Our Open Rack V3 power shelf holds six supplies, whose output must reach the rack's upright 48 V busbar when the shelf is pushed home.
We need a busbar connector with rigid busbars that gathers the six outputs and plugs onto the rack, unseen.

1. Volume and price: 20,000 a year, at a target of USD 45 each delivered, tooling apart.
2. Duty: 500 A continuous at 46 to 52 V DC. Temperature rise at most 30 K, in exhaust air at about 3 m/s.
3. Rack side: the standard's screw-mounted clip face. Slot 6.5 mm wide, 27.95 deep, mouth 13.5. Prongs 19 across, 25.2 high, reaching 29.45 beyond the mounting bosses. Flange 55 x 25.2; M3 threads 40 apart in 6 mm bosses; key to 29.7 over all. The rack's blade is 6 mm thick, in an earthed cage 21.5 wide.
4. Our panel: opening 26 x 31.2, with side slots 52 across and 12 high and a key notch 9 wide, in sheet 0.9 to 1.32 thick. The clip must float 3 mm each way across and 2 up and down.
5. Earth touches 21.25 mm ahead of the boss faces, power 21.10, each within 0.2.
6. Mating force at most 100 N, withdrawal at least 12 N, 50 matings. Contacts stay seated under a 147 N pull.
7. Supply side: M5 terminals at 76 mm pitch, height adjustable. Seen from the rack with the key up, the first plus terminal is 147 left of the clip's centre and the first return 165.5 left. The rows lie 116.5 (plus) and 100 (return) behind the boss faces; the third return terminal is 5 further back.
8. Height at most 44 mm including float; mass at most 1.1 kg.
9. At least 1.5 mm between bare metal of opposite poles; withstands 1000 V for a minute.
10. Our controller must read each pole's temperature near the clip, through a two-pole plug of 1.25 mm pitch. A sensor must be replaceable on the bench with the contacts left in place.

The designer's answer:

## Fixed at one end, floating at the other

The supplies hold the bars still, while the clip must be free to move 3 mm across and 2 mm up or down. Something between them must carry 500 A and give in both directions. I size the long copper runs at about 5 A/mm², then look for the hot spots.

The clip must also find the blade unaided. The prongs' outer bevels start 6.75 mm off the axis and the cage wall is at 10.75, so they catch an offset of 4 mm; the mouth catches the blade up to 3.75. The float is 3.

| Choice | Taken | Rejected, and why |
|---|---|---|
| Flexible part | flat braid | Stacked foil: a 0.1 mm foil standing 24 tall is (24/0.1)² = 57,600 times stiffer upward than across |
| Bar position | behind the links, within their height | Above the clip: 37.7 mm swept by clip and links, plus 8.1 for two crossed bars, is 45.8; the limit is 44 |
| Bar arms | 20 mm wide | 30 wide throughout adds about 0.2 kg and reaches about 1.2 kg; the limit is 1.1 |
| Power fingers | two nested combs a pole | One comb with eleven fingers and 1 mm slots leaves 9.5 x 1.21 = 11.5 mm² |
| Contact force | copper backed by a steel spring | Copper alone gives at most 33 N a pole; 12 N withdrawal at a friction of 0.15 needs 40 |

## Two bars that have to cross

The return terminals lie nearer the clip, so the plus bar must pass over the return bar. Both are 3.42 mm copper. Each has a 30 mm branch that carries the full current: 500 / (30 x 3.42) = 4.9 A/mm². An arm serves four supplies at most, so 333 A in 20 x 3.42 mm gives the same density.

Each branch ends in a tab bent down behind its link. Metal faces are 1.3 mm apart at the crossing: a 1 mm spacer plus both epoxy coats. A short wing on the plus bar rests on a second spacer near the far end. The return bar widens at its set-back third terminal, and the plus bar steps back round it.

Each bar is blanked in one piece. About two thirds of the strip becomes skeleton, which is sold as clean scrap. A separate branch would save strip but add another 500 A joint.

## Links that give both ways

Each link is one length of 120 mm² braid, at 500 / 120 = 4.2 A/mm². About 38 mm stays loose. The link turns outward at the bar because a straight one would run into the return bar. I estimate 3 N/mm for the pair, still to be measured.

The ends are pressed solid and welded between copper plates, so the screws clamp plate and not loose strands. Shrink sleeves cover the loose part.

## Eleven tips in a 19.5 mm row

The long comb has six fingers and the short one five. They take turns, and narrow to 1.5 mm tips at 1.8 mm pitch. The fingers' full sections add up to 36 mm² a pole. Separately sprung contacts would mean eleven pieces to load in each pole; the price target rules them out in favour of two stamped combs and one spring.

The long row's crowns stand 2.45 mm off the axis, so the 6 mm blade lifts them by 0.55. Bending stress over 30.7 mm is 3 x 117,000 x 1.21 x 0.55 / (2 x 30.7²), about 125 MPa. The short row touches later and lifts by 0.39, which spreads the mating effort.

Behind the tips lies a 0.46 mm stainless bow. It presses them onto a lip in the housing, so they are loaded before the blade arrives. I estimate 57 N a pole when mated. Two lances on the bow catch in side windows and hold the pole in.

## Earth first, through the panel

A bronze spring on each half of the flange has three fingers for the cage and two tongues for the panel. The tongues stand 0.8 mm proud and the panel lies 0.23 to 0.65 away, so they touch at both sheet limits. The fingers lie in grooves where they pass the panel; this leaves the 3 mm float.

Square edges on the rack would meet the ramps ahead of the crowns, the blade at about 22.8 mm before the boss faces. A straight earth ramp would meet the cage only at 22.4, and power would come first. Earth has to touch at least 0.8 sooner than that: 0.4 to draw level, and 0.2 for the tolerance of each touch point. So the earth ramp has a knee: it rises steeply from the tip, then gently to the crown, and meets the cage at 23.4.

## Materials and processes at 20,000 a year

| Piece | Material | Process, and what it asks |
|---|---|---|
| Housing | PA6-GF30 V0 | Injection moulded along the prongs, with a slide each side; 0.5° draft, cored walls |
| Power contacts | copper, silver over nickel | Progressive die; 1 mm slots in 1.21 strip |
| Backing springs | stainless 301 | Progressive die; 0.6 mm slots in 0.46 strip |
| Ground springs | phosphor bronze, nickel | Progressive die; relief slots beside the tabs |
| Link plates | copper, nickel | Blanked, welded to the braid, then drilled so that the holes line up |
| Bars | copper, nickel and epoxy | Blanked, bent, drilled, plated, masked, coated; one thickness |
| Spacers | polycarbonate V0 | Die-cut from self-adhesive sheet |

Bought parts are the braid, shrink tube, M3 inserts, M4 studs, screws, nuts and washers, and ring-lug thermistors with leads and plugs.

## Assembly with every nut in reach

1. Heat-set the inserts from behind. Their heads then take the pull of the mounting screws.
2. Clinch two studs into each short contact, then lay on the long contact and the backing spring.
3. Push each pole in from behind, with a blade in the slot to lift the tips onto their lip.
4. Slide on the ground springs and fold their tabs.
5. Fit the finished links, sensor lugs, washers and nuts; 2.5 N m. The nuts are outside, so a sensor changes with the contacts in place.
6. Bolt on the return bar, stick on the spacers, then bolt on the plus bar.
7. Test voltage drop and insulation.

## Check against the brief

| Need | Verdict |
|---|---|
| 1. Price | Not costed. Stamped combs, one-piece bars and standard M4 hardware serve it; quotes for all pieces, coolers included, have to be added up before release |
| 2. 500 A, 30 K | To be tested, without margin. I estimate 21 to 26 K at the fingers, but 31 to 36 K if the rack's bar itself runs 20 K warm, which is a miss. Such a bar adds 10 K, so the clip's own share must fall from 26 K to below 20: each pole needs a finned cooler on its contact tail, in the exhaust air, its area still to be worked out and proved in the heat run |
| 3. Clip face | Nominal sizes met; the taper from draft is to be checked against the standard's tolerances. The slot narrows from 6.7 to 6.3 at its floor; the prongs run from 18.7 across at the tip to 19.2 at the slot's floor, and are 24.6 high at the tip |
| 4. Float | Met at nominal sizes, with nothing to spare across: 3.0 mm at the bosses and beside the thickest panel. Tolerances can take it below 3, so I have to ask for a wider opening, side slots and key notch. The side slots leave 3 up and down |
| 5. Touch points | Met at the crowns: earth 21.25, first power row 21.1. The order is to be tested on the rack before release: between square edges earth leads by 23.4 - 22.8 = 0.6 mm, of which the tolerances can take 0.4, but a lead-in that is deeper on the cage than on the blade could use up the rest |
| 6. Forces | To be tested. Withdrawal: 2 x 57 x 0.15 = 17 N, or 12.6 at an estimated low of 42 N a pole. Mating: about 54 N |
| 6. 50 matings | To be tested |
| 6. 147 N pull | Not shown. The lances see 147 / (2 x 3.5 x 0.46) = 46 MPa in compression, but their elbow lies 2.2 mm off the line of pull: without friction, bending there is 73.5 x 2.2 x 6 / (3.5 x 0.46²) = 1,310 MPa, about the strength of full-hard 301. They must be wider or get a stop against folding outward, and then be tested |
| 7. Terminals | Met: 5.3 mm holes at the given places |
| 8. Height, mass | Met as drawn: 37.7 mm of 44 with float; 0.97 kg of 1.1, which leaves 0.13 kg for the coolers |
| 9. Insulation | Spacing met: 4.2 mm between stud heads, the closest bare metal. 1000 V to be tested |
| 10. Sensing | Met: one thermistor on each link, at the contact tail |

Trade-offs I accept or must settle:

- **Lubricant.** Mating takes about 94 N dry, and a dry clip at the top of its tolerances could pass 100 N. The fingers therefore need a lubricant, which isn't in the model yet; its type and its step in the assembly must be settled.
- **Hot housing.** The plastic creeps and costs contact force. A blade forced against one slot wall also leaves only about 36 N on the other pole. This stays open: at 42 N a pole, creep may take only 2 N before withdrawal falls below 12 N, so the bow has to be bent further, by an amount still to be worked out for an aged housing.
- **Narrow tips.** The long row carries some 250 A through 6 x 1.5 x 1.21 = 10.9 mm² just before its crowns, so the heat run should measure there.
- **Crossing.** The bars rely on their coats and the spacers at 1.3 mm. The coats' least thickness, edges included, is still to be specified and proved at 1000 V.
- **Polarity.** Plus is on the left, seen from the rack with the key up. The standard's drawing of the 100 A clip has it on the right. Confirm which way up the shelf takes the clip before tooling; if plus has to be on the right, lead each bar's branch to the other pole, with all terminals left where they are, and swap the sleeve colours.

Open points, not yet in the model that follows:

- The coolers on the contact tails hold up its release.
- So do the stronger lances, the bow's further bend, the fingers' lubricant and the coats' least thickness.
- The branches hold it up until the polarity is confirmed.

design.py (build123d, millimetres) builds the pieces and their assembly, and ends with product, the parts list, where each made piece names the folder of its shop programs. Its other words: bodies: what moves as one, the first standing still; joins: how the copies of a body hold; joints: a tree, each at 0 in the pose drawn; flexible: thin and springy; cables: drawn only; order: each copy with the way it comes from, and how far; show: about six seconds of the product at work; stands: false if it is held, hung or bolted down; mounted: what a wall, door or bench holds; set: formed after fitting; hosted: borne by the machine named in part_of; bends: pressed aside as the other moves; part_of: the larger machine; limbs: a latch, tab or flap that bends as part of its piece; yearly: how many are made in a year; spec: the ratings, loads, sizes and flows of such a product; tools: tool points with their payload.

FILE: design.py
"""48 V open-rack busbar clip with two flexible links and two rigid bars, 500 A.

All made pieces share the clip's origin: the middle of its flange, on the face of the ground springs.
The prongs point to -y. Handed pieces are drawn for the return pole, at +x.
"""
from math import cos, pi, radians, tan

from build123d import *


POLES = PLUS, RETURN = -1, 1  # the side of each pole
AMPS, LOSS = 500, 40  # rated current, and the watts that it loses at that

# Housing; its mating face is that of the Open Rack V3 screw-mounted clip
CLIP_H, FLANGE_L, NOSE_W, SLOT_W, MOUTH_W = 25.2, 55, 19, 6.5, 13.5
BOSS_D, BOSS_H, BOSS_PITCH = 6, 1.55, 40
TIP_Y, FLOOR_Y = -BOSS_H - 29.45, -BOSS_H - 1.5
KEY_W, KEY_RIB, KEY_H, KEY_T, KEY_R = 12, 3, 4.5, 2, 2
FLANGE_Y, FLANGE_R = 5.8, 4.5  # rear face, where the mould parts
BODY_W, BODY_Y = 23.8, 14
DIVIDER_T, DIVIDER_Y = 1.8, 37
WALL, ROOT_R, DRAFT = 2, 0.7, 0.5
CHANNEL_X, CHANNEL_H, CHANNEL_R = 1.2, 20.8, 0.4  # room for one pole's fingers
LIP_Y, POCKET_Y, POCKET_X = -26.1, -27.3, 6.8  # the fingers' tips rest behind a lip, and the pocket's back stops their overtravel
SEAT_PLAY, SEAT_LEAD, RAIL_Y = 0.1, 0.7, 19.5  # the contacts' edges lie in grooves, whose inner walls run on as rails; the lower rail is as long as the divider, so that a pole can't rock
CATCH_Y, CATCH_PLAY = 6.3, 0.2  # windows for the lances of the backing springs
CORE_X, EAR_X = (9.5, 13.5), (10, 25.5)  # coring in the sides of the body and behind the flange
GROOVE_W, GROOVE_X = 5, 7.3  # a ground finger's groove at the prong's tip
NOTCH_DEPTH, NOTCH_PLAY = 1.25, 0.6  # for the tabs of the ground springs
INSERT_D, INSERT_L = 4, 5.7  # set from behind: the knurl melts into the flange, and the plain pilot ends flush with the boss
INSERT_HEAD_D, INSERT_HEAD_T = 5.5, 0.6  # sets that depth, and takes the pull of the mounting screw

# Ground spring
GROUND_T, GROUND_R = 0.38, 1.2
GROUND_X, GROUND_REST_Y = 9.2, -13  # the fingers lie on the floors of their grooves up to here, so that the nose floats 3 in the panel's opening of 26
GROUND_CROWN, GROUND_KNEE, GROUND_TIP = (11.05, -22.8), (10.7, -24.7), (9, -27.2)  # Open Rack V3: ground meets first, 21.25 before the bosses; the knee keeps it first between square edges too
GROUND_PITCH, GROUND_ROOT_W, GROUND_TIP_W, GROUND_TAPER_Y = 7.8, 4, 2.8, -6.5
PLATE_FROM, PLATE_X, PLATE_Z = 10.9, FLANGE_L / 2 - GROUND_T, CLIP_H / 2 - GROUND_T
BOSS_HOLE, WINDOW_X, WINDOW_W, WINDOW_H, WINDOW_R = 6.3, 13.8, 2.8, 5.5, 0.8
TONGUE = [(14.5, 5), (20, 6.7), (24.5, 6.7), (24.5, 9.3), (14.5, 9.3)]
TONGUE_LINE = [(15, GROUND_T / 2), (23.5, -0.62), (24.5, -0.56)]  # stands 0.8 proud for a panel 0.23 to 0.65 away; its tip lands on the flange as a stop
TONGUE_GAP = 0.5
TAB_W, TAB_X, RELIEF_W, RELIEF_L = 5, 16.8, 0.5, 1.5
TAB_HOOK = 3  # folded behind the flange

# Power contacts: two layers a pole, the short row toward the slot. Their fingers take turns, and narrow to one row of tips
CONTACT_T, CONTACT_R, CONTACT_X = 1.21, 1.5, 3.3
FINGERS, FINGER_PITCH, FINGER_GAP, FINGER_TIP_W = 11, 1.8, 1, 1.5
COMB_H = (FINGERS - 1) * FINGER_PITCH + FINGER_TIP_W
TAIL_Y, TAIL_H, TAIL_R = 38, 22.8, 1.5
FINGER_ROOT_Y, NARROW_Y, FINGER_END_Y = 8, (-17.5, -19), -26.8
CROWN_X, CROWN_Y, RAMP = 2.8, -22.65, 27  # Open Rack V3: power meets 21.10 before the bosses
SHORT_X, LONG_X = CONTACT_X + CONTACT_T / 2, CONTACT_X + 1.5 * CONTACT_T
PEG_D, PEG_H, PEG_PLAY, PEGS = 2.5, 0.6, 0.1, [(11.7, 2.7), (11.7, -2.7)]  # half-sheared from the long contact, for its backing spring


def on_ramp(y, behind=0.0):
    """The point at y on the middle of the ramp that all fingers end in, or that far behind it."""
    return CROWN_X + (CROWN_Y - y) * tan(radians(RAMP)) + behind / cos(radians(RAMP)), y


LONG_LINE = [(LONG_X, TAIL_Y), (LONG_X, -18), on_ramp(CROWN_Y), on_ramp(FINGER_END_Y)]
SHORT_LINE = [(SHORT_X, TAIL_Y), (SHORT_X, -13.5), (3.2, NARROW_Y[0]), on_ramp(-24.7), on_ramp(FINGER_END_Y)]

# Backing spring: a steel bow between the prong's wall and the tips, which gives the contact force and locks its pole in
BACK_T, BACK_R, BACK_GAP, BACK_ROOT_Y = 0.46, 2, 0.6, -17.5
BACK_X, BACK_Y, BOW_X, BOW_Y = CONTACT_X + 2 * CONTACT_T + BACK_T / 2, BODY_Y, 7.1, -14
BACK_LINE = [(BACK_X, BACK_Y), (BOW_X, BOW_Y), *(on_ramp(y, (CONTACT_T + BACK_T) / 2) for y in (-25, -26.3))]
BACK_FREE = 6  # degrees by which the bow is bent further than it sits; this holds the tips on the lip, and sets the mating force
BACK_SLOPE = (BOW_X - BACK_X) / (BACK_Y - BOW_Y)
LANCE_W, LANCE_ROOT_Y, LANCE_BEND_Y, LANCE_TIP = 3.5, -7, 4, (8.6, 11.2)
LANCE_LINE = [LANCE_TIP, (BACK_X + BACK_SLOPE * (BACK_Y - LANCE_BEND_Y), LANCE_BEND_Y), *BACK_LINE[1:]]
LANCE_Z = COMB_H / 2 - LANCE_W - BACK_GAP / 2  # the slit beside a lance

# Flexible links: fine copper braid, which gives both across and up. Each end is pressed solid and welded between two plates
LINK_T, LINK_H, LINK_R, LINK_END_R = 6.8, 32, 4, 2.5
TAIL_PLATE_T, PAD_PLATE_T = 0.76, 1.21
NECK_H, NECK_Y, TAPER_Y = 24, 45, 55.5
SWING, SWING_Y, SWING_R = 10, 43, 4.5  # each link swings toward the middle before it turns outward
LINK_X = CONTACT_X + 2 * CONTACT_T + LINK_T  # outer face at the clip
LINK_FROM, LINK_Y = 14.6, 68.5  # end at the clip, front face at the bar
LINK_END = {PLUS: 53, RETURN: 45.5}
SLEEVE_T, SLEEVE_Y, SLEEVE_X = 0.6, 40.5, 15.2  # the braid is loose all along under its sleeve

# Bolted joints, M4 at 2.5 N m
BOLT_D, BOLT_L, BOLT_HOLE = 4, 18, 4.5
STUD_L, STUD_HEAD_D, STUD_HEAD_T, STUD_HOLE = 16, 7.6, 1.2, 4.1  # clinched in the short contact; their close holes in the long one line up the fingers
KNURL = 0.1  # by which the knurls of studs and inserts are larger than their holes, on average
TAIL_BOLTS = [(25, 5.6), (25, -5.6)]  # y, z
TAB_BOLTS = [(-8.5, -2), (8.5, -2), (0, -10)]  # x from the middle of the branch, z
WASHER_D, WASHER_HOLE, WASHER_T, FLAT_T = 9, 4.3, 1, 0.8  # DIN 6796, pressed flat, and ISO 7089

# Rigid bars, epoxy coated; the bare pads take M5 screws, one pair for each of six supply bays 73.5 wide
BAR_T, BAR_W, BAR_R, CORNER_R = 3.42, 20, 3.5, 3
SPACER_L, SPACER_W, SPACER_T = 24, 14, 1  # keep the coats apart where the plus bar lies over the return bar
BAR_GAP = SPACER_T + 0.3  # with room for both coats
BRANCH_W = 30  # the branch ends in a tab, bent down behind its link
PADS, PAD_PITCH, PAD_HOLE, PAD_EDGE, BAR_END = 6, 76, 5.3, 7.5, 7
FIRST_PAD = {PLUS: -147, RETURN: -165.5}
BAR_Y = {PLUS: 107.5, RETURN: 86}  # front edges
BAR_TOP = {PLUS: LINK_H / 2, RETURN: LINK_H / 2 - BAR_T - BAR_GAP}
DETOUR, DETOUR_FLAT, DETOUR_RAMP = 5, 14, 8  # the return bar widens at its third pad, and the plus bar steps back round it at its full width
DETOUR_X = FIRST_PAD[RETURN] + 2 * PAD_PITCH
WING_X, WING_W = 186, 34  # lies over the return bar

# Temperature sensors and their leads
LUG_D, LUG_T, LUG_NECK, BARREL_D, BARREL_L = 8, 0.6, 7, 3, 7  # on the link, under the lower stud's washers
BARREL = Pos(0, LUG_NECK, BARREL_D / 2) * Rot(10 - 90, 0, 0)  # bent up by 10, so that the lead clears the sleeve
LEAD_D = 1
LEAD_WAY = {  # from the sensor to the plug
    PLUS: [(-25, 53, 13), (-41, 57, 17), (-62, 59, 18), (-82, 64, 18), (-99, 66, 15), (-114, 56, 10), (-118, 44, 4), (-116, 29, 1.6)],
    RETURN: [(24, 52, 15), (39, 58, 22), (62, 66, 26), (103, 77, 22), (140, 85, 11), (167, 93, 1.6)],
}
PLUG_L, PLUG_W, PLUG_H, PLUG_PITCH = 5, 4.2, 3.2, 1.25
PLUG_HEADING = {PLUS: -85, RETURN: 5}

# Travel
FLOAT, RISE = 3, 2  # Open Rack V3: to each side, and up or down
SPREAD = {"Long": 1.05, "Short": 0.9}  # degrees, on the rack's 6 mm bar

MID = LINK_H / 2 + SLEEVE_T  # the clip's axis above the floor
SLOPE = tan(radians(DRAFT))
RAIL_X, RAIL_Z, RAIL_H = CONTACT_X - SEAT_PLAY / 2, (NECK_H + CHANNEL_H) / 4, (NECK_H - CHANNEL_H) / 2  # a rail lies between the channel and the divider's edge
PAIR = [Rot(0, 180, 0), Pos()]  # a handed piece on the plus and on the return pole


def across(y):
    """The upright plane at y that faces the rack: a sketch's x and y are x and z."""
    return Plane.XZ.offset(-y)


def both_ways(half):
    """An outline from its upper half."""
    return [*half, *((u, -v) for u, v in reversed(half))]


def strip(line, thick, *radius):
    """The section of a bent strip, from its middle line and its inside radius: one for all bends, or one each."""
    with BuildSketch() as section:
        with BuildLine():
            FilletPolyline(line, radius=[r + thick / 2 for r in radius] if len(radius) > 1 else radius[0] + thick / 2)
        trace(line_width=thick)
    return section.sketch


def tab_places():
    """Where the tabs of one ground spring cross the flange's edge; x points outward."""
    return [Pos(FLANGE_L / 2, 0, 0), Pos(TAB_X, 0, CLIP_H / 2) * Rot(0, -90, 0), Pos(TAB_X, 0, -CLIP_H / 2) * Rot(0, 90, 0)]


def slot_outline():
    """The slot and the prongs' bevels of 45 degrees, from above; the slot has its standard width halfway along."""
    lean, mouth = SLOPE * (FLOOR_Y - TIP_Y) / 2, MOUTH_W / 2
    with BuildSketch() as slot:
        Polygon((0, FLOOR_Y), (0, TIP_Y), (mouth, TIP_Y), (SLOT_W / 2 + lean, TIP_Y + mouth - SLOT_W / 2 - lean), (SLOT_W / 2 - lean, FLOOR_Y), align=None)
        Polygon((mouth, TIP_Y), (2 * mouth, TIP_Y), (2 * mouth, TIP_Y + mouth), align=None)
        mirror(about=Plane.YZ)
    return slot.sketch


def channel():
    """The room for one pole's fingers: it narrows ahead of the backing spring's bow, and ends behind the lip."""
    back, lean = BOW_X + BACK_T / 2, SLOPE * (BODY_Y - BOW_Y)
    lip, end = (on_ramp(y, -CONTACT_T / 2)[0] for y in (LIP_Y, POCKET_Y))
    way = [(BODY_Y, CHANNEL_X, back + lean), (BOW_Y, CHANNEL_X + lean, back), (LIP_Y, SLOT_W / 3, POCKET_X)]
    pocket = [(LIP_Y, lip, POCKET_X), (POCKET_Y, end, POCKET_X - SLOPE * (LIP_Y - POCKET_Y))]
    with BuildPart() as room:
        for sections in (way, pocket):
            for y, x0, x1 in sections:
                with BuildSketch(across(y)), Locations(((x0 + x1) / 2, 0)):
                    RectangleRounded(x1 - x0, CHANNEL_H - 2 * SLOPE * (BODY_Y - y), CHANNEL_R)
            loft(ruled=True)
    return room.part


def catch_windows(length):
    """The two windows of one pole, from the channel outward."""
    rear = LANCE_TIP[1] + CATCH_PLAY
    with BuildPart() as windows:
        with BuildSketch(Plane.YZ.offset(BOW_X)), Locations(((CATCH_Y + rear) / 2, 0)), GridLocations(0, COMB_H - LANCE_W, 1, 2):
            RectangleRounded(rear - CATCH_Y, LANCE_W + 2 * CHANNEL_R, CHANNEL_R)
        extrude(amount=length, taper=-DRAFT)
    return windows.part


def make_housing():
    cutters = [channel(), catch_windows(BODY_W / 2)]
    with BuildPart() as housing:
        with BuildSketch(across(FLANGE_Y)):  # flange
            RectangleRounded(FLANGE_L, CLIP_H, FLANGE_R)
        extrude(amount=FLANGE_Y - GROUND_T, taper=DRAFT)
        with BuildSketch(across(FLANGE_Y)):  # nose
            Rectangle(NOSE_W + SLOPE * (FLANGE_Y - TIP_Y), CLIP_H)
        extrude(amount=FLANGE_Y - TIP_Y, taper=DRAFT)
        with BuildSketch(across(FLANGE_Y)):  # body
            Rectangle(BODY_W, CLIP_H)
        extrude(amount=FLANGE_Y - BODY_Y, taper=DRAFT)
        with BuildSketch(across(BODY_Y)):  # divider between the poles
            Rectangle(DIVIDER_T, NECK_H)
        extrude(amount=BODY_Y - DIVIDER_Y, taper=DRAFT)
        with BuildSketch(across(BODY_Y)), Locations((0, RAIL_Z)):  # upper rail
            Rectangle(2 * RAIL_X, RAIL_H)
        extrude(amount=BODY_Y - RAIL_Y, taper=DRAFT)
        with BuildSketch(Plane.YZ), Locations((0, -RAIL_Z)):  # lower rail; the tails bear on its sides, which are parallel
            Polygon(both_ways([(BODY_Y, RAIL_H / 2), (DIVIDER_Y, RAIL_H / 2 - SLOPE * (DIVIDER_Y - BODY_Y))]), align=None)
        extrude(amount=RAIL_X, both=True)
        ends = [e for y in (RAIL_Y, DIVIDER_Y) for e in housing.edges().filter_by_position(Axis.Y, y - 0.1, y + 0.1)]
        chamfer([e for e in ends if abs(e.center().X) > RAIL_X - 0.1], SEAT_LEAD)
        roots = [e for e in housing.edges() if abs(e.center().Z) < 0.1 and abs(e.center().X) < BODY_W / 2 + 0.1 and GROUND_T - 0.1 < e.center().Y < FLANGE_Y + 0.1]
        fillet(roots, ROOT_R)
        with BuildSketch(across(GROUND_T)):  # bosses
            with GridLocations(BOSS_PITCH, 0, 2, 1):
                Circle(BOSS_D / 2)
        extrude(amount=GROUND_T + BOSS_H)

        with BuildSketch(across(FLANGE_Y)):  # back of the key
            with Locations((0, CLIP_H / 2)):
                RectangleRounded(KEY_W, 2 * KEY_H, KEY_R)
        extrude(amount=KEY_T, taper=DRAFT)
        with BuildSketch(across(FLANGE_Y)):  # rib of the key
            with Locations((0, CLIP_H / 2)):
                Rectangle(KEY_RIB, 2 * KEY_H)
        extrude(amount=FLANGE_Y - FLOOR_Y, taper=DRAFT)
        fillet(housing.edges().filter_by(Axis.X).filter_by_position(Axis.Y, FLOOR_Y - 0.1, FLOOR_Y + 0.1).sort_by(Axis.Z)[-1], KEY_R)

        extrude(slot_outline(), amount=CLIP_H, both=True, mode=Mode.SUBTRACT)
        rest = GROUND_X - GROUND_T / 2
        for y, floor in ((TIP_Y, GROOVE_X), (GROUND_REST_Y, rest), (GROUND_T, rest + SLOPE * (GROUND_T - GROUND_REST_Y))):
            with BuildSketch(across(y)), Locations(((floor + PLATE_FROM) / 2, 0)):
                Rectangle(PLATE_FROM - floor, GROOVE_W - 2 * SLOPE * (y - TIP_Y))
        groove = loft(ruled=True, mode=Mode.PRIVATE)
        with Locations(PAIR), Locations([(0, 0, k * GROUND_PITCH) for k in (-1, 0, 1)]):  # grooves for the ground fingers
            add(groove, mode=Mode.SUBTRACT)
        with BuildSketch(across(GROUND_T)):  # notches for the tabs
            with GridLocations(FLANGE_L, 0, 2, 1):
                Rectangle(2 * NOTCH_DEPTH, TAB_W + NOTCH_PLAY)
            with GridLocations(2 * TAB_X, CLIP_H, 2, 2):
                Rectangle(TAB_W + NOTCH_PLAY, 2 * NOTCH_DEPTH)
        extrude(amount=GROUND_T - FLANGE_Y, taper=DRAFT, mode=Mode.SUBTRACT)

        inner, outer = RAIL_X, CONTACT_X + 2 * CONTACT_T + SEAT_PLAY / 2
        with BuildSketch():  # seats of the contacts, with a lead-in
            Polygon((inner, FINGER_ROOT_Y), (outer, FINGER_ROOT_Y), (outer, BODY_Y - 2 * SEAT_LEAD), (outer + SEAT_LEAD, BODY_Y), (inner, BODY_Y), align=None)
            mirror(about=Plane.YZ)
        extrude(amount=(TAIL_H + SEAT_PLAY) / 2, both=True, mode=Mode.SUBTRACT)
        with Locations(PAIR):
            add(cutters, mode=Mode.SUBTRACT)
        with BuildSketch(across(BODY_Y)):  # coring of the body
            with GridLocations(sum(CORE_X), 0, 2, 1):
                RectangleRounded(CORE_X[1] - CORE_X[0], CLIP_H - 2 * WALL, ROOT_R)
        extrude(amount=BODY_Y - GROUND_T - WALL, taper=DRAFT, mode=Mode.SUBTRACT)
        with BuildSketch(across(FLANGE_Y)):  # coring of the flange, round the seats of the inserts
            with GridLocations(sum(EAR_X), 0, 2, 1):
                RectangleRounded(EAR_X[1] - EAR_X[0], CLIP_H - 2 * (WALL + NOTCH_DEPTH), FLANGE_R - WALL)
            with GridLocations(BOSS_PITCH + 2 * INSERT_D, 0, 2, 1):
                SlotCenterToCenter(2 * INSERT_D, INSERT_D + 2 * WALL, mode=Mode.SUBTRACT)
        extrude(amount=FLANGE_Y - GROUND_T - WALL, taper=DRAFT, mode=Mode.SUBTRACT)
        with Locations([Pos(side * BOSS_PITCH / 2, FLANGE_Y, 0) * Rot(-90, 0, 0) for side in POLES]):
            CounterBoreHole(INSERT_D / 2, INSERT_HEAD_D / 2 + 0.15, FLANGE_Y + BOSS_H - INSERT_L)
    return housing.part


def ground_finger_outline():
    """The three ground fingers, as y and z; they are joined behind the plate."""
    finger = [(1, -GROUND_ROOT_W / 2), (GROUND_TAPER_Y, -GROUND_ROOT_W / 2), (GROUND_REST_Y, -GROUND_TIP_W / 2), (TIP_Y, -GROUND_TIP_W / 2)]
    comb = [(y, z + k * GROUND_PITCH) for k in (-1, 0, 1) for y, z in both_ways(finger)]
    return [(2, comb[0][1]), *comb, (2, comb[-1][1])]


def ground_line():
    root = GROUND_X + SLOPE * (GROUND_T - GROUND_REST_Y)
    return [(PLATE_FROM, GROUND_T / 2), (root, GROUND_T / 2), (GROUND_X, GROUND_REST_Y), GROUND_CROWN, GROUND_KNEE, GROUND_TIP]


def tab_line(folded=True):
    """The middle line of a tab, from the flange's edge."""
    x, y = -GROUND_T / 2, FLANGE_Y + GROUND_T / 2
    end = (x - TAB_HOOK, y) if folded else (x, y + TAB_HOOK - (2 - pi / 2) * (GROUND_R + GROUND_T / 2))
    return [(-GROUND_T - RELIEF_L, GROUND_T / 2), (x, GROUND_T / 2), *([(x, y)] if folded else []), end]


def make_ground_spring(folded=True):
    with BuildPart() as tongue:
        extrude(strip([(TONGUE[0][0], GROUND_T / 2), *TONGUE_LINE], GROUND_T, GROUND_R), amount=CLIP_H)
        with BuildSketch(Plane.XZ):
            Polygon(TONGUE, align=None)
        extrude(amount=2, both=True, mode=Mode.INTERSECT)
        mirror(about=Plane.XY)
    with BuildPart() as tab:
        extrude(strip(tab_line(folded), GROUND_T, GROUND_R), amount=TAB_W / 2, both=True)
    with BuildPart() as spring:
        extrude(strip(ground_line(), GROUND_T, GROUND_R), amount=PLATE_Z, both=True)  # fingers
        with BuildSketch(Plane.YZ):
            Polygon(ground_finger_outline(), align=None)
        extrude(amount=FLANGE_L, mode=Mode.INTERSECT)
        with BuildSketch(across(GROUND_T)) as plate:
            Polygon(both_ways([(PLATE_FROM, PLATE_Z), (PLATE_X, PLATE_Z)]), align=None)
            fillet(plate.vertices().group_by(Axis.X)[-1], FLANGE_R - GROUND_T)
            with BuildSketch(mode=Mode.SUBTRACT):  # room for the tongues
                Polygon(TONGUE, align=None)
                offset(amount=TONGUE_GAP)
                split(bisect_by=Plane.YZ.offset(TONGUE[0][0]))
                mirror(about=Plane.XZ)
            with Locations((BOSS_PITCH / 2, 0)):
                Circle(BOSS_HOLE / 2, mode=Mode.SUBTRACT)
            with Locations((WINDOW_X, 0)):
                RectangleRounded(WINDOW_W, WINDOW_H, WINDOW_R, mode=Mode.SUBTRACT)
            with Locations((PLATE_X, 0), Pos(TAB_X, PLATE_Z) * Rot(Z=90), Pos(TAB_X, -PLATE_Z) * Rot(Z=90)):
                Rectangle(2 * RELIEF_L, TAB_W + 2 * RELIEF_W, mode=Mode.SUBTRACT)
        extrude(amount=GROUND_T)
        add(tongue.part)
        with Locations(tab_places()):
            add(tab.part)
    return spring.part

def finger_places():
    """The heights of the tips: the long contact has the first, the third and so on."""
    return [(k - (FINGERS - 1) / 2) * FINGER_PITCH for k in range(FINGERS)]


def slot_places(line):
    """A contact's slots lie where the other one has its fingers."""
    return finger_places()[1::2] if line is LONG_LINE else finger_places()[2:-1:2]


def slot_mouth():
    """The upper half of the opening in a slot that lets a tip of the other contact through, as y and z."""
    wide = FINGER_PITCH - FINGER_TIP_W / 2
    return [(NARROW_Y[0], FINGER_GAP / 2), (NARROW_Y[1], wide), (TIP_Y, wide)]

def contact_edge(line):
    """The upper edge of a contact from its tail to its tips, as y and z; the shoulder stops it in its seat."""
    z, comb = TAIL_H / 2, COMB_H / 2
    edge = [(TAIL_Y, z), (FINGER_ROOT_Y + 2 * SEAT_LEAD, z), (FINGER_ROOT_Y, z - SEAT_LEAD), (FINGER_ROOT_Y, comb)]
    if line is LONG_LINE:
        return [*edge, (TIP_Y, comb)]
    return [*edge, (NARROW_Y[0] + FINGER_PITCH, comb), (NARROW_Y[1], comb - FINGER_PITCH), (TIP_Y, comb - FINGER_PITCH)]


def tail_hole(line):
    return STUD_HOLE if line is LONG_LINE else BOLT_D


def make_contact(line):
    with BuildPart() as contact:
        extrude(strip(line, CONTACT_T, CONTACT_R), amount=CLIP_H / 2, both=True)
        with BuildSketch(Plane.YZ) as side:
            Polygon(both_ways(contact_edge(line)), align=None)
            fillet(side.vertices().group_by(Axis.X)[-1], TAIL_R)
            with Locations([(0, z) for z in slot_places(line)]):
                Polygon(both_ways(slot_mouth()), align=None, mode=Mode.SUBTRACT)
                with Locations(((FINGER_ROOT_Y + TIP_Y) / 2, 0)):
                    SlotOverall(FINGER_ROOT_Y - TIP_Y, FINGER_GAP, mode=Mode.SUBTRACT)
            with Locations(TAIL_BOLTS):
                Circle(tail_hole(line) / 2, mode=Mode.SUBTRACT)
        extrude(amount=NOSE_W, mode=Mode.INTERSECT)
        if line is LONG_LINE:
            for face, mode in ((LONG_X + CONTACT_T / 2, Mode.ADD), (LONG_X - CONTACT_T / 2, Mode.SUBTRACT)):  # pegs, and the pits behind them
                with BuildSketch(Plane.YZ.offset(face)), Locations(PEGS):
                    Circle(PEG_D / 2)
                extrude(amount=PEG_H, mode=mode)
    return contact.part


def make_backing_spring():
    with BuildPart() as spring:
        extrude(Pos(Z=LANCE_Z) * strip(LANCE_LINE, BACK_T, BACK_R), amount=COMB_H / 2 - LANCE_Z, dir=(0, 0, 1))
        mirror(about=Plane.XY)
        extrude(strip(BACK_LINE, BACK_T, BACK_R), amount=LANCE_Z, both=True)
        with BuildSketch(Plane.YZ):
            with Locations(((BACK_ROOT_Y + TIP_Y) / 2, 0)), GridLocations(0, FINGER_PITCH, 1, FINGERS - 1):
                SlotOverall(BACK_ROOT_Y - TIP_Y, BACK_GAP)
            with Locations(((LANCE_ROOT_Y + RAIL_Y) / 2, 0)), GridLocations(0, 2 * LANCE_Z, 1, 2):
                SlotOverall(RAIL_Y - LANCE_ROOT_Y, BACK_GAP)
            with Locations(PEGS):
                Circle((PEG_D + PEG_PLAY) / 2)
        extrude(amount=NOSE_W, mode=Mode.SUBTRACT)
    return spring.part


def branch_x(side):
    return side * (LINK_END[side] - BRANCH_W / 2)


def tab_bolts(side):
    return [(branch_x(side) + x, z) for x, z in TAB_BOLTS]


def make_tail_plate(thick):
    """A plate at a link's clip end, or the pressed braid between two of them; it stands on x = 0."""
    with BuildPart() as plate:
        with BuildSketch(Plane.YZ):
            Polygon(both_ways([(LINK_FROM, NECK_H / 2), (SLEEVE_Y, NECK_H / 2)]), align=None)
            with Locations(TAIL_BOLTS):
                Circle(BOLT_HOLE / 2, mode=Mode.SUBTRACT)
        extrude(amount=thick, dir=(1, 0, 0))
    return plate.part


def make_pad_plate(side, thick):
    """The same at the bar's end; its front face is at y = 0."""
    with BuildPart() as plate:
        with BuildSketch(across(0)) as face:
            Polygon(both_ways([(side * SLEEVE_X, LINK_H / 2), (side * LINK_END[side], LINK_H / 2)]), align=None)
            fillet(face.vertices().group_by(lambda v: side * v.X)[-1], LINK_END_R)
            with Locations(tab_bolts(side)):
                Circle(BOLT_HOLE / 2, mode=Mode.SUBTRACT)
        extrude(amount=thick, dir=(0, 1, 0))
    return plate.part


def make_loose_braid(skin=0.0):
    """The outline of the braid between its pressed ends, with a skin round it; it narrows toward the clip."""
    x, y = LINK_X - LINK_T / 2, LINK_Y + LINK_T / 2
    line = [(x, SLEEVE_Y), (x, SWING_Y), (x - (y - SWING_Y) * tan(radians(SWING)), y), (SLEEVE_X, y)]
    with BuildPart() as braid:
        extrude(strip(line, LINK_T + 2 * skin, SWING_R - skin, LINK_R - skin), amount=LINK_H, both=True)
        with BuildSketch(Plane.YZ):
            Polygon(both_ways([(0, NECK_H / 2 + skin), (NECK_Y, NECK_H / 2 + skin), (TAPER_Y, LINK_H / 2 + skin), (2 * LINK_Y, LINK_H / 2 + skin)]), align=None)
        extrude(amount=LINK_Y, both=True, mode=Mode.INTERSECT)
    return braid.part


def make_sleeve():
    """Heat-shrink tube as it sits on a link."""
    outside, inside = make_loose_braid(SLEEVE_T), make_loose_braid()
    with BuildPart() as sleeve:
        add(outside)
        rims = [f for f in sleeve.faces() if abs(f.normal_at().Z) > 0.5]
        fillet([e for f in rims for e in f.edges() if abs(e.length - LINK_T - 2 * SLEEVE_T) > 0.01], 2 * SLEEVE_T)
        add(inside, mode=Mode.SUBTRACT)
    return sleeve.part


def pad_holes(side):
    y = BAR_Y[side] + (PAD_EDGE if side == PLUS else BAR_W - PAD_EDGE)
    return [(FIRST_PAD[side] + k * PAD_PITCH, y + DETOUR * (side == RETURN and k == 2)) for k in range(PADS)]


def bar_outline(side, branch_end):
    """A bar from above, with its branch running out to that y: x, y and corner radius."""
    x0, x1 = FIRST_PAD[side] - BAR_END, FIRST_PAD[side] + (PADS - 1) * PAD_PITCH + BAR_END
    front, rear = BAR_Y[side], BAR_Y[side] + BAR_W
    left, right = branch_x(side) - BRANCH_W / 2, branch_x(side) + BRANCH_W / 2
    a, b, r = DETOUR_X - DETOUR_FLAT / 2, DETOUR_X + DETOUR_FLAT / 2, CORNER_R
    points = [(x0, front, r), (left, front, r / 2), (left, branch_end, 0), (right, branch_end, 0)]
    if side == PLUS:
        w0, w1, tip = WING_X - WING_W / 2, WING_X + WING_W / 2, BAR_Y[RETURN]
        points += [(right, front + DETOUR, 2 * r), (b - r, front + DETOUR, r), (b + r, front, r)]
        points += [(w0, front, r / 2), (w0, tip, r), (w1, tip, r), (w1, front, r / 2)]
        a, b = a - DETOUR, b + DETOUR
    else:
        points += [(right, front, r / 2)]
    detour = [(b + DETOUR_RAMP, rear), (b, rear + DETOUR), (a, rear + DETOUR), (a - DETOUR_RAMP, rear)]
    return [*points, (x1, front, r), (x1, rear, r), *((x, y, 2 * r) for x, y in detour), (x0, rear, r)]


def branch_line(side):
    """The middle line of a branch and its tab, as y and z."""
    y, z = LINK_Y + LINK_T + BAR_T / 2, BAR_TOP[side] - BAR_T / 2
    return [(BAR_Y[RETURN] - 2, z), (y, z), (y, -LINK_H / 2)]


def make_bar(side):
    line = branch_line(side)
    outline = bar_outline(side, line[0][0])
    with BuildPart() as bar:
        extrude(Plane.YZ.offset(branch_x(side)) * strip(line, BAR_T, BAR_R), amount=BRANCH_W / 2, both=True)
        fillet(bar.edges().filter_by(Axis.Y).group_by(Axis.Z)[0], LINK_END_R)
        with Locations(across(LINK_Y + LINK_T)), Locations(tab_bolts(side)):
            Hole(BOLT_HOLE / 2, 2 * BAR_T)
        with BuildSketch(Plane.XY.offset(BAR_TOP[side])) as plan:
            Polygon([p[:2] for p in outline], align=None)
            for x, y, r in outline:
                if r:
                    fillet(plan.vertices().sort_by_distance((x, y))[0], r)
            with Locations(pad_holes(side)):
                Circle(PAD_HOLE / 2, mode=Mode.SUBTRACT)
        extrude(amount=BAR_T, dir=(0, 0, -1))
    return bar.part


def make_spacer():
    with BuildPart() as spacer:
        with BuildSketch():
            RectangleRounded(SPACER_L, SPACER_W, CORNER_R)
        extrude(amount=SPACER_T)
    return spacer.part


def make_stud():
    """A self-clinching stud with a raised head."""
    with BuildPart() as stud:
        Cylinder(STUD_HEAD_D / 2, STUD_HEAD_T, align=(Align.CENTER, Align.CENTER, Align.MIN))
        Cylinder((BOLT_D + KNURL) / 2, CONTACT_T / 2, align=(Align.CENTER, Align.CENTER, Align.MAX))
        Cylinder(BOLT_D / 2, STUD_L, align=(Align.CENTER, Align.CENTER, Align.MAX))
        chamfer([stud.edges().filter_by(GeomType.CIRCLE).sort_by(Axis.Z)[k] for k in (0, -1)], 0.45)
    return stud.part


def make_insert():
    """A headed heat-set insert M3; its knurl ends behind the boss."""
    with BuildPart() as insert:
        Cylinder(INSERT_HEAD_D / 2, INSERT_HEAD_T, align=(Align.CENTER, Align.CENTER, Align.MIN))
        Cylinder((INSERT_D + KNURL) / 2, INSERT_L - BOSS_H - GROUND_T, align=(Align.CENTER, Align.CENTER, Align.MAX))
        Cylinder(INSERT_D / 2, INSERT_L, align=(Align.CENTER, Align.CENTER, Align.MAX))
        Hole(3 / 2)
    return insert.part


def make_screw():
    """ISO 7380 M4."""
    with BuildPart() as screw:
        with BuildSketch(Plane.XZ):
            with BuildLine():
                Polyline((1.55, 2.2), (0, 2.2), (0, -BOLT_L), (1.55, -BOLT_L), (2, 0.5 - BOLT_L), (2, 0), (3.8, 0), (3.8, 0.3))
                RadiusArc((3.8, 0.3), (1.55, 2.2), -4.6)
            make_face()
        revolve(axis=Axis.Z)
        with BuildSketch(Plane.XY.offset(2.2)):
            RegularPolygon(1.25, 6, major_radius=False)
        extrude(amount=-1.3, mode=Mode.SUBTRACT)
    return screw.part


def make_nut():
    """ISO 4032 M4."""
    with BuildPart() as nut:
        Cylinder(4.05, 3.2, align=(Align.CENTER, Align.CENTER, Align.MIN))
        chamfer(nut.edges().filter_by(GeomType.CIRCLE), 0.5)
        with BuildSketch():
            RegularPolygon(3.5, 6, major_radius=False)
            Circle(2, mode=Mode.SUBTRACT)
        extrude(amount=3.2, mode=Mode.INTERSECT)
    return nut.part


def make_washer(thick):
    with BuildPart() as washer:
        with BuildSketch():
            Circle(WASHER_D / 2)
            Circle(WASHER_HOLE / 2, mode=Mode.SUBTRACT)
        extrude(amount=thick)
    return washer.part


def make_sensor():
    """A thermistor potted in the barrel of a ring lug."""
    with BuildPart() as sensor:
        with BuildSketch():
            Circle(LUG_D / 2)
            Rectangle(BARREL_D, LUG_NECK + 1, align=(Align.CENTER, Align.MIN))
            Circle(WASHER_HOLE / 2, mode=Mode.SUBTRACT)
        extrude(amount=LUG_T)
        with BuildSketch(BARREL):
            Circle(BARREL_D / 2)
        extrude(amount=BARREL_L)
    return sensor.part


def make_plug():
    """The leads enter at the origin's end."""
    with BuildPart() as plug:
        Box(PLUG_L, PLUG_W, PLUG_H, align=(Align.MIN, Align.CENTER, Align.MIN))
        with Locations((PLUG_L, 0, PLUG_H / 2)), GridLocations(0, PLUG_PITCH, 1, 2):
            Box(PLUG_L / 2, 0.7, 0.9, mode=Mode.SUBTRACT)
    return plug.part


def on_tail(side, x):
    """The two tail bolts of a pole at that distance from the middle; z points outward."""
    return [Pos(side * x, y, MID + z) * Rot(0, side * 90, 0) for y, z in TAIL_BOLTS]


def on_lug(side, x):
    """The same, that far outside the link; the lower place is raised by the sensor's lug."""
    return [at * Pos(Z=lug) for at, lug in zip(on_tail(side, LINK_X + x), (0, LUG_T))]


def on_tab(side, y):
    """The three tab bolts of a pole at that y; z points to the front."""
    return [Pos(x, y, MID + z) * Rot(90, 0, 0) for x, z in tab_bolts(side)]


if __name__ == "__main__":
    up, over = Pos(0, 0, MID), Rot(0, 180, 0)
    ground, backing, sleeve = make_ground_spring(), make_backing_spring(), make_sleeve()
    long_contact, short_contact = make_contact(LONG_LINE), make_contact(SHORT_LINE)
    tail_plate, pad_plate = make_tail_plate(TAIL_PLATE_T), {s: make_pad_plate(s, PAD_PLATE_T) for s in POLES}
    braid_tail, braid_pad = make_tail_plate(LINK_T - 2 * TAIL_PLATE_T), {s: make_pad_plate(s, LINK_T - 2 * PAD_PLATE_T) for s in POLES}
    braid, spacer = make_loose_braid(), make_spacer()
    stud, screw, nut, insert = make_stud(), make_screw(), make_nut(), make_insert()
    washer, flat, sensor, plug = make_washer(WASHER_T), make_washer(FLAT_T), make_sensor(), make_plug()
    assembly = Compound(children=[
        up * make_bar(PLUS),  # Plus bar-1
        up * make_bar(RETURN),  # Return bar-1
        *[up * Pos(x, BAR_Y[RETURN] + BAR_W / 2, BAR_TOP[RETURN]) * spacer for x in (branch_x(PLUS), WING_X)],  # Spacer
        up * make_housing(),  # Housing-1
        *[Pos(s * BOSS_PITCH / 2, INSERT_L - BOSS_H, MID) * Rot(-90, 0, 0) * insert for s in POLES],  # Insert
        *[up * at * ground for at in PAIR],  # Ground spring
        *[up * at * long_contact for at in PAIR],  # Long contact
        *[up * at * short_contact for at in PAIR],  # Short contact
        *[up * at * backing for at in PAIR],  # Backing spring
        *[up * at * braid for at in PAIR],  # Loose braid
        *[up * at * Pos(X=LINK_X - LINK_T + TAIL_PLATE_T) * braid_tail for at in PAIR],  # Braid tail
        up * Pos(Y=LINK_Y + PAD_PLATE_T) * braid_pad[PLUS],  # Plus braid pad-1
        up * Pos(Y=LINK_Y + PAD_PLATE_T) * braid_pad[RETURN],  # Return braid pad-1
        *[up * at * Pos(X=LINK_X - depth) * tail_plate for at in PAIR for depth in (LINK_T, TAIL_PLATE_T)],  # Tail plate
        *[up * Pos(Y=LINK_Y + depth) * pad_plate[PLUS] for depth in (0, LINK_T - PAD_PLATE_T)],  # Plus pad plate
        *[up * Pos(Y=LINK_Y + depth) * pad_plate[RETURN] for depth in (0, LINK_T - PAD_PLATE_T)],  # Return pad plate
        up * over * sleeve,  # Red sleeve-1
        up * sleeve,  # Black sleeve-1
        *[at * over * stud for s in POLES for at in on_tail(s, CONTACT_X)],  # Tail stud
        *[on_tail(s, LINK_X)[1] * sensor for s in POLES],  # Sensor
        *[at * flat for s in POLES for at in on_lug(s, 0)],  # Tail flat washer
        *[at * washer for s in POLES for at in on_lug(s, FLAT_T)],  # Tail washer
        *[at * nut for s in POLES for at in on_lug(s, FLAT_T + WASHER_T)],  # Tail nut
        *[at * over * screw for s in POLES for at in on_tab(s, LINK_Y + LINK_T + BAR_T + FLAT_T)],  # Tab screw
        *[at * over * flat for s in POLES for at in on_tab(s, LINK_Y + LINK_T + BAR_T)],  # Tab flat washer
        *[at * washer for s in POLES for at in on_tab(s, LINK_Y)],  # Tab washer
        *[at * Rot(0, 0, 30) * nut for s in POLES for at in on_tab(s, LINK_Y - WASHER_T)],  # Tab nut
        *[Pos(*LEAD_WAY[s][-1][:2]) * Rot(0, 0, PLUG_HEADING[s]) * plug for s in POLES],  # Plug
    ])

NAME = {PLUS: "Plus", RETURN: "Return"}
SLEEVE = {PLUS: "Red sleeve-1", RETURN: "Black sleeve-1"}
BRAID_PAD = {s: f"{NAME[s]} braid pad-1" for s in POLES}
PAD_PLATES = {s: [f"{NAME[s]} pad plate-{n}" for n in (1, 2)] for s in POLES}
ON_STUD = ("Tail flat washer", "Tail washer", "Tail nut")
EACH = {"Tail plate": 2, **dict.fromkeys(("Tail stud", *ON_STUD), len(TAIL_BOLTS)), **dict.fromkeys(("Tab screw", "Tab flat washer", "Tab washer", "Tab nut"), len(TAB_BOLTS))}


def copies(sides, *pieces):
    """The copies of these pieces that belong to these poles."""
    return [f"{p}-{POLES.index(s) * EACH.get(p, 1) + k + 1}" for p in pieces for s in sides for k in range(EACH.get(p, 1))]


def put(names, way, travel):
    return {"put": names, "from": way, "travel": travel}


def pole_steps(s):
    """The contacts and their spring are stacked on the studs, and pushed in until the lances catch; a blade in the slot lifts the tips onto the lip."""
    steps = [{"put": copies([s], "Short contact")}, put(copies([s], "Tail stud"), [-s, 0, 0], 25),
             *(put(copies([s], piece), [s, 0, 0], 25) for piece in ("Long contact", "Backing spring"))]
    return [{"group": f"{NAME[s]} pole", "steps": steps}, put([f"@{NAME[s]} pole"], [0, 1, 0], 70)]


def link_steps(s):
    """A link is welded and sleeved, and then bolted to its pole with the sensor."""
    plates = zip([*copies([s], "Tail plate"), *PAD_PLATES[s]], ([-s, 0, 0], [s, 0, 0], [0, -1, 0], [0, 1, 0]))
    steps = [{"put": [*copies([s], "Braid tail", "Loose braid"), BRAID_PAD[s]]}, *(put([plate], way, 10) for plate, way in plates),
             {"put": [SLEEVE[s]], "in_place": "threaded"}]  # slid on wide, then shrunk with hot air
    return [{"group": f"{NAME[s]} link", "steps": steps}, put([f"@{NAME[s]} link"], [s, 0, 0], 25),
            *(put(copies([s], piece), [s, 0, 0], 15) for piece in ("Sensor", *ON_STUD))]


def bar_steps(s):
    return [put([f"{NAME[s]} bar-1"], [0, 0, 1], 40), *(put(copies([s], piece), [0, 1, 0], 25) for piece in ("Tab flat washer", "Tab screw")),
            *(put(copies([s], piece), [0, -1, 0], 10) for piece in ("Tab washer", "Tab nut"))]


def lead(s, apart):
    """One wire of a sensor's twin lead, that far beside the lead's middle."""
    barrel = on_tail(s, LINK_X)[1] * BARREL * Pos(0, 0, BARREL_L)
    way = [barrel.position, *map(Vector, LEAD_WAY[s])]
    headings = [barrel.z_axis.direction, *((b - a).normalized() for a, b in zip(way, way[2:])), Vector(1, 0).rotate(Axis.Z, PLUG_HEADING[s])]
    through = [["bars" if k else "clip", list(p + d.cross(Vector(0, 0, apart))), list(d)] for k, (p, d) in enumerate(zip(way, headings))]
    return {"d": LEAD_D, "finish": "black rubber", "through": through}


def fingers(s, length, x, **more):
    """A row of power fingers, which the rack's bar bends outward from their root; the long row goes first."""
    root = FINGER_ROOT_Y - FINGER_GAP / 2
    return {"name": f"{NAME[s]} {length}".lower(), "of": copies([s], f"{length} contact")[0], "box": [[0, TIP_Y, -CHANNEL_H / 2], [NOSE_W / 2, root, CHANNEL_H / 2]],
            "at": [s * x, root, MID], "axis": [0, 0, s], "range": [0, SPREAD[length]], **more}


LIMBS = [limb for s in POLES for limb in (fingers(s, "Long", LONG_X), fingers(s, "Short", SHORT_X, after={f"{NAME[s].lower()} long": SPREAD["Long"]}))]

product = {
    "name": "48 V open-rack busbar clip with flexible links and rigid bars",
    "yearly": 20000,
    "part_of": "Open Rack V3 power shelf",
    "stands": False,
    "mounted": ["Plus bar-1", "Return bar-1"],
    "pieces": {
        "Plus bar": {"folder": "plus_bar", "material": "copper", "finish": "#e07a4c paint"},  # epoxy powder; the pads and the tab stay bare nickel
        "Return bar": {"folder": "return_bar", "material": "copper", "finish": "#26262a paint"},
        "Housing": {"folder": "housing", "material": "PA6-GF30 V0", "finish": "black plastic"},
        "Ground spring": {"folder": "ground_spring", "material": "phosphor bronze", "finish": "nickel", "set": True},
        "Long contact": {"folder": "long_contact", "material": "copper", "finish": "silver"},
        "Short contact": {"folder": "short_contact", "material": "copper", "finish": "silver"},
        "Backing spring": {"folder": "backing_spring", "material": "stainless spring steel 301", "finish": "stainless steel", "flexible": True},
        "Tail plate": {"folder": "tail_plate", "material": "copper", "finish": "nickel"},
        **{f"{NAME[s]} pad plate": {"folder": f"{NAME[s].lower()}_pad_plate", "material": "copper", "finish": "nickel"} for s in POLES},
        "Spacer": {"folder": "spacer", "material": "PC V0", "finish": "black plastic"},
        **{name: {"bought": f"flat copper braid 120 mm2, {LINK_H} wide, strands of 0.07, cut to length", "material": "copper", "finish": "copper", "grams": grams}
           for name, grams in (("Braid tail", 27), ("Loose braid", 44), ("Plus braid pad", 41), ("Return braid pad", 32))},  # one length a link, drawn in three parts
        **{f"{colour} sleeve": {"bought": f"heat-shrink tube 25.4, 2:1, flame-retardant polyolefin, 125 C, {colour.lower()}", "finish": finish, "flexible": True, "grams": 1.7}
           for colour, finish in (("Red", "#d8404c plastic"), ("Black", "black plastic"))},
        "Insert": {"bought": f"headed heat-set insert M3 x {INSERT_L}, with a plain pilot", "material": "brass", "finish": "brass", "grams": 0.35,
                   "threads": [{"male": False, "d": 3, "pitch": 0.5, "from": [0, 0, INSERT_HEAD_T], "to": [0, 0, -INSERT_L]}]},
        "Tail stud": {"bought": f"self-clinching stud M4 x {STUD_L} with a raised head", "material": "zinc steel", "finish": "zinc steel", "grams": 2,
                      "threads": [{"male": True, "d": BOLT_D, "pitch": 0.7, "from": [0, 0, -2 * CONTACT_T], "to": [0, 0, -STUD_L]}]},
        "Tab screw": {"bought": f"ISO7380 M4x{BOLT_L}", "finish": "zinc steel"},
        "Tail flat washer": {"bought": "ISO7089 M4"},
        "Tab flat washer": {"bought": "ISO7089 M4"},
        "Tail nut": {"bought": "ISO4032 M4"},
        "Tab nut": {"bought": "ISO4032 M4"},

        **{name: {"bought": "conical spring washer M4, DIN 6796, 4.3 x 9 x 1", "material": "zinc steel", "finish": "zinc steel", "grams": 0.38}
           for name in ("Tail washer", "Tab washer")},
        "Sensor": {"bought": "NTC thermistor 10 k in an insulated M4 ring lug", "material": "copper", "finish": "tin", "grams": 0.7},
        "Plug": {"bought": "wire-to-board plug, 2 poles, 1.25 pitch", "material": "PA6 V0", "finish": "white plastic", "grams": 0.1},
    },

    "bodies": {
        "bars": [],
        "links": [*copies(POLES, "Loose braid"), *SLEEVE.values()],
        "clip": ["Housing-1", *copies(POLES, "Insert", "Ground spring", "Long contact", "Short contact", "Backing spring", "Tail stud", "Tail plate", "Braid tail", "Sensor", *ON_STUD)],
    },
    "joins": [
        *([copy, "Housing-1", "press"] for copy in copies(POLES, "Insert")),  # set with heat
        *([copy, "Housing-1", "snap"] for copy in copies(POLES, "Backing spring")),  # two lances catch in the windows
        *([copy, "Housing-1", "stake"] for copy in copies(POLES, "Ground spring")),  # three tabs are folded behind the flange
        *([copy, *copies([s], "Short contact"), "press"] for s in POLES for copy in copies([s], "Tail stud")),
        *([copy, *copies([s], "Braid tail"), "weld"] for s in POLES for copy in copies([s], "Tail plate")),  # resistance-welded over the whole face
        *([copy, BRAID_PAD[s], "weld"] for s in POLES for copy in PAD_PLATES[s]),
        *([copy, "Return bar-1", "glue"] for copy in copies(POLES, "Spacer")),  # self-adhesive
    ],
    "joints": [
        {"name": "rise", "type": "slide", "on": "bars", "moves": "links", "at": [0, 0, MID], "axis": [0, 0, 1], "range": [-RISE, RISE], "hosted": True},
        {"name": "float", "type": "slide", "on": "links", "moves": "clip", "at": [0, 0, MID], "axis": [1, 0, 0], "range": [-FLOAT, FLOAT], "hosted": True},
    ],
    "bends": [[*copies([s], "Backing spring"), row] for s in POLES for row in copies([s], "Long contact", "Short contact")],
    "limbs": LIMBS,
    "cables": [lead(s, side * (LEAD_D / 2 + 0.05)) for s in POLES for side in (-1, 1)],
    "order": [
        {"put": ["Housing-1"]}, put(copies(POLES, "Insert"), [0, 1, 0], 15),
        *pole_steps(PLUS), *pole_steps(RETURN), put(copies(POLES, "Ground spring"), [0, -1, 0], 45), *link_steps(PLUS), *link_steps(RETURN),
        *bar_steps(RETURN), put(copies(POLES, "Spacer"), [0, 0, 1], 10), *bar_steps(PLUS),
        put(copies(POLES, "Plug"), [0, 0, 1], 10),  # the plugs come crimped on the sensors' leads
    ],
    "show": [
        {"move": {"float": FLOAT}, "seconds": 0.8}, {"move": {"float": -FLOAT}, "seconds": 1.2},
        {"move": {"float": 0, "rise": RISE}, "seconds": 0.8}, {"move": {"rise": -RISE}, "seconds": 1}, {"move": {"rise": 0}, "seconds": 0.6},
        *({"move": {limb["name"]: limb["range"][end] for limb in LIMBS}, "seconds": 0.8} for end in (1, 0)),
    ],
    "spec": {
        "volts": 48, "watts": LOSS, "grams": 970,
        "air": {"in": [0, 1, 0], "watts": LOSS, "rise": 15, "m_s": 3},  # the exhaust of the shelf's supplies passes over it
        "amps": {"Plus bar-1": AMPS, "Return bar-1": AMPS,  # in the branch and tab; an arm carries only its own modules' share, 333 at most
                 **dict.fromkeys(copies(POLES, "Long contact", "Short contact"), AMPS / 2), **dict.fromkeys(copies(POLES, "Loose braid", "Braid tail"), AMPS)},
        "mates": [["Housing-1", f"holes {BOSS_PITCH}"], ["Insert-1", "M3"],  # and the slot, on the Open Rack V3 busbar
                  ["Plus bar-1", f"holes {PAD_PITCH}"], ["Return bar-1", f"holes {PAD_PITCH}"]],
        "swap": {"pull": [0, 1, 0], "grip": "Plus bar-1", "tools": True},  # it leaves the rack with its shelf, by hand; this is its removal on the bench
        "floats": {"Housing-1": FLOAT},  # across; up or down it is RISE
    },
}
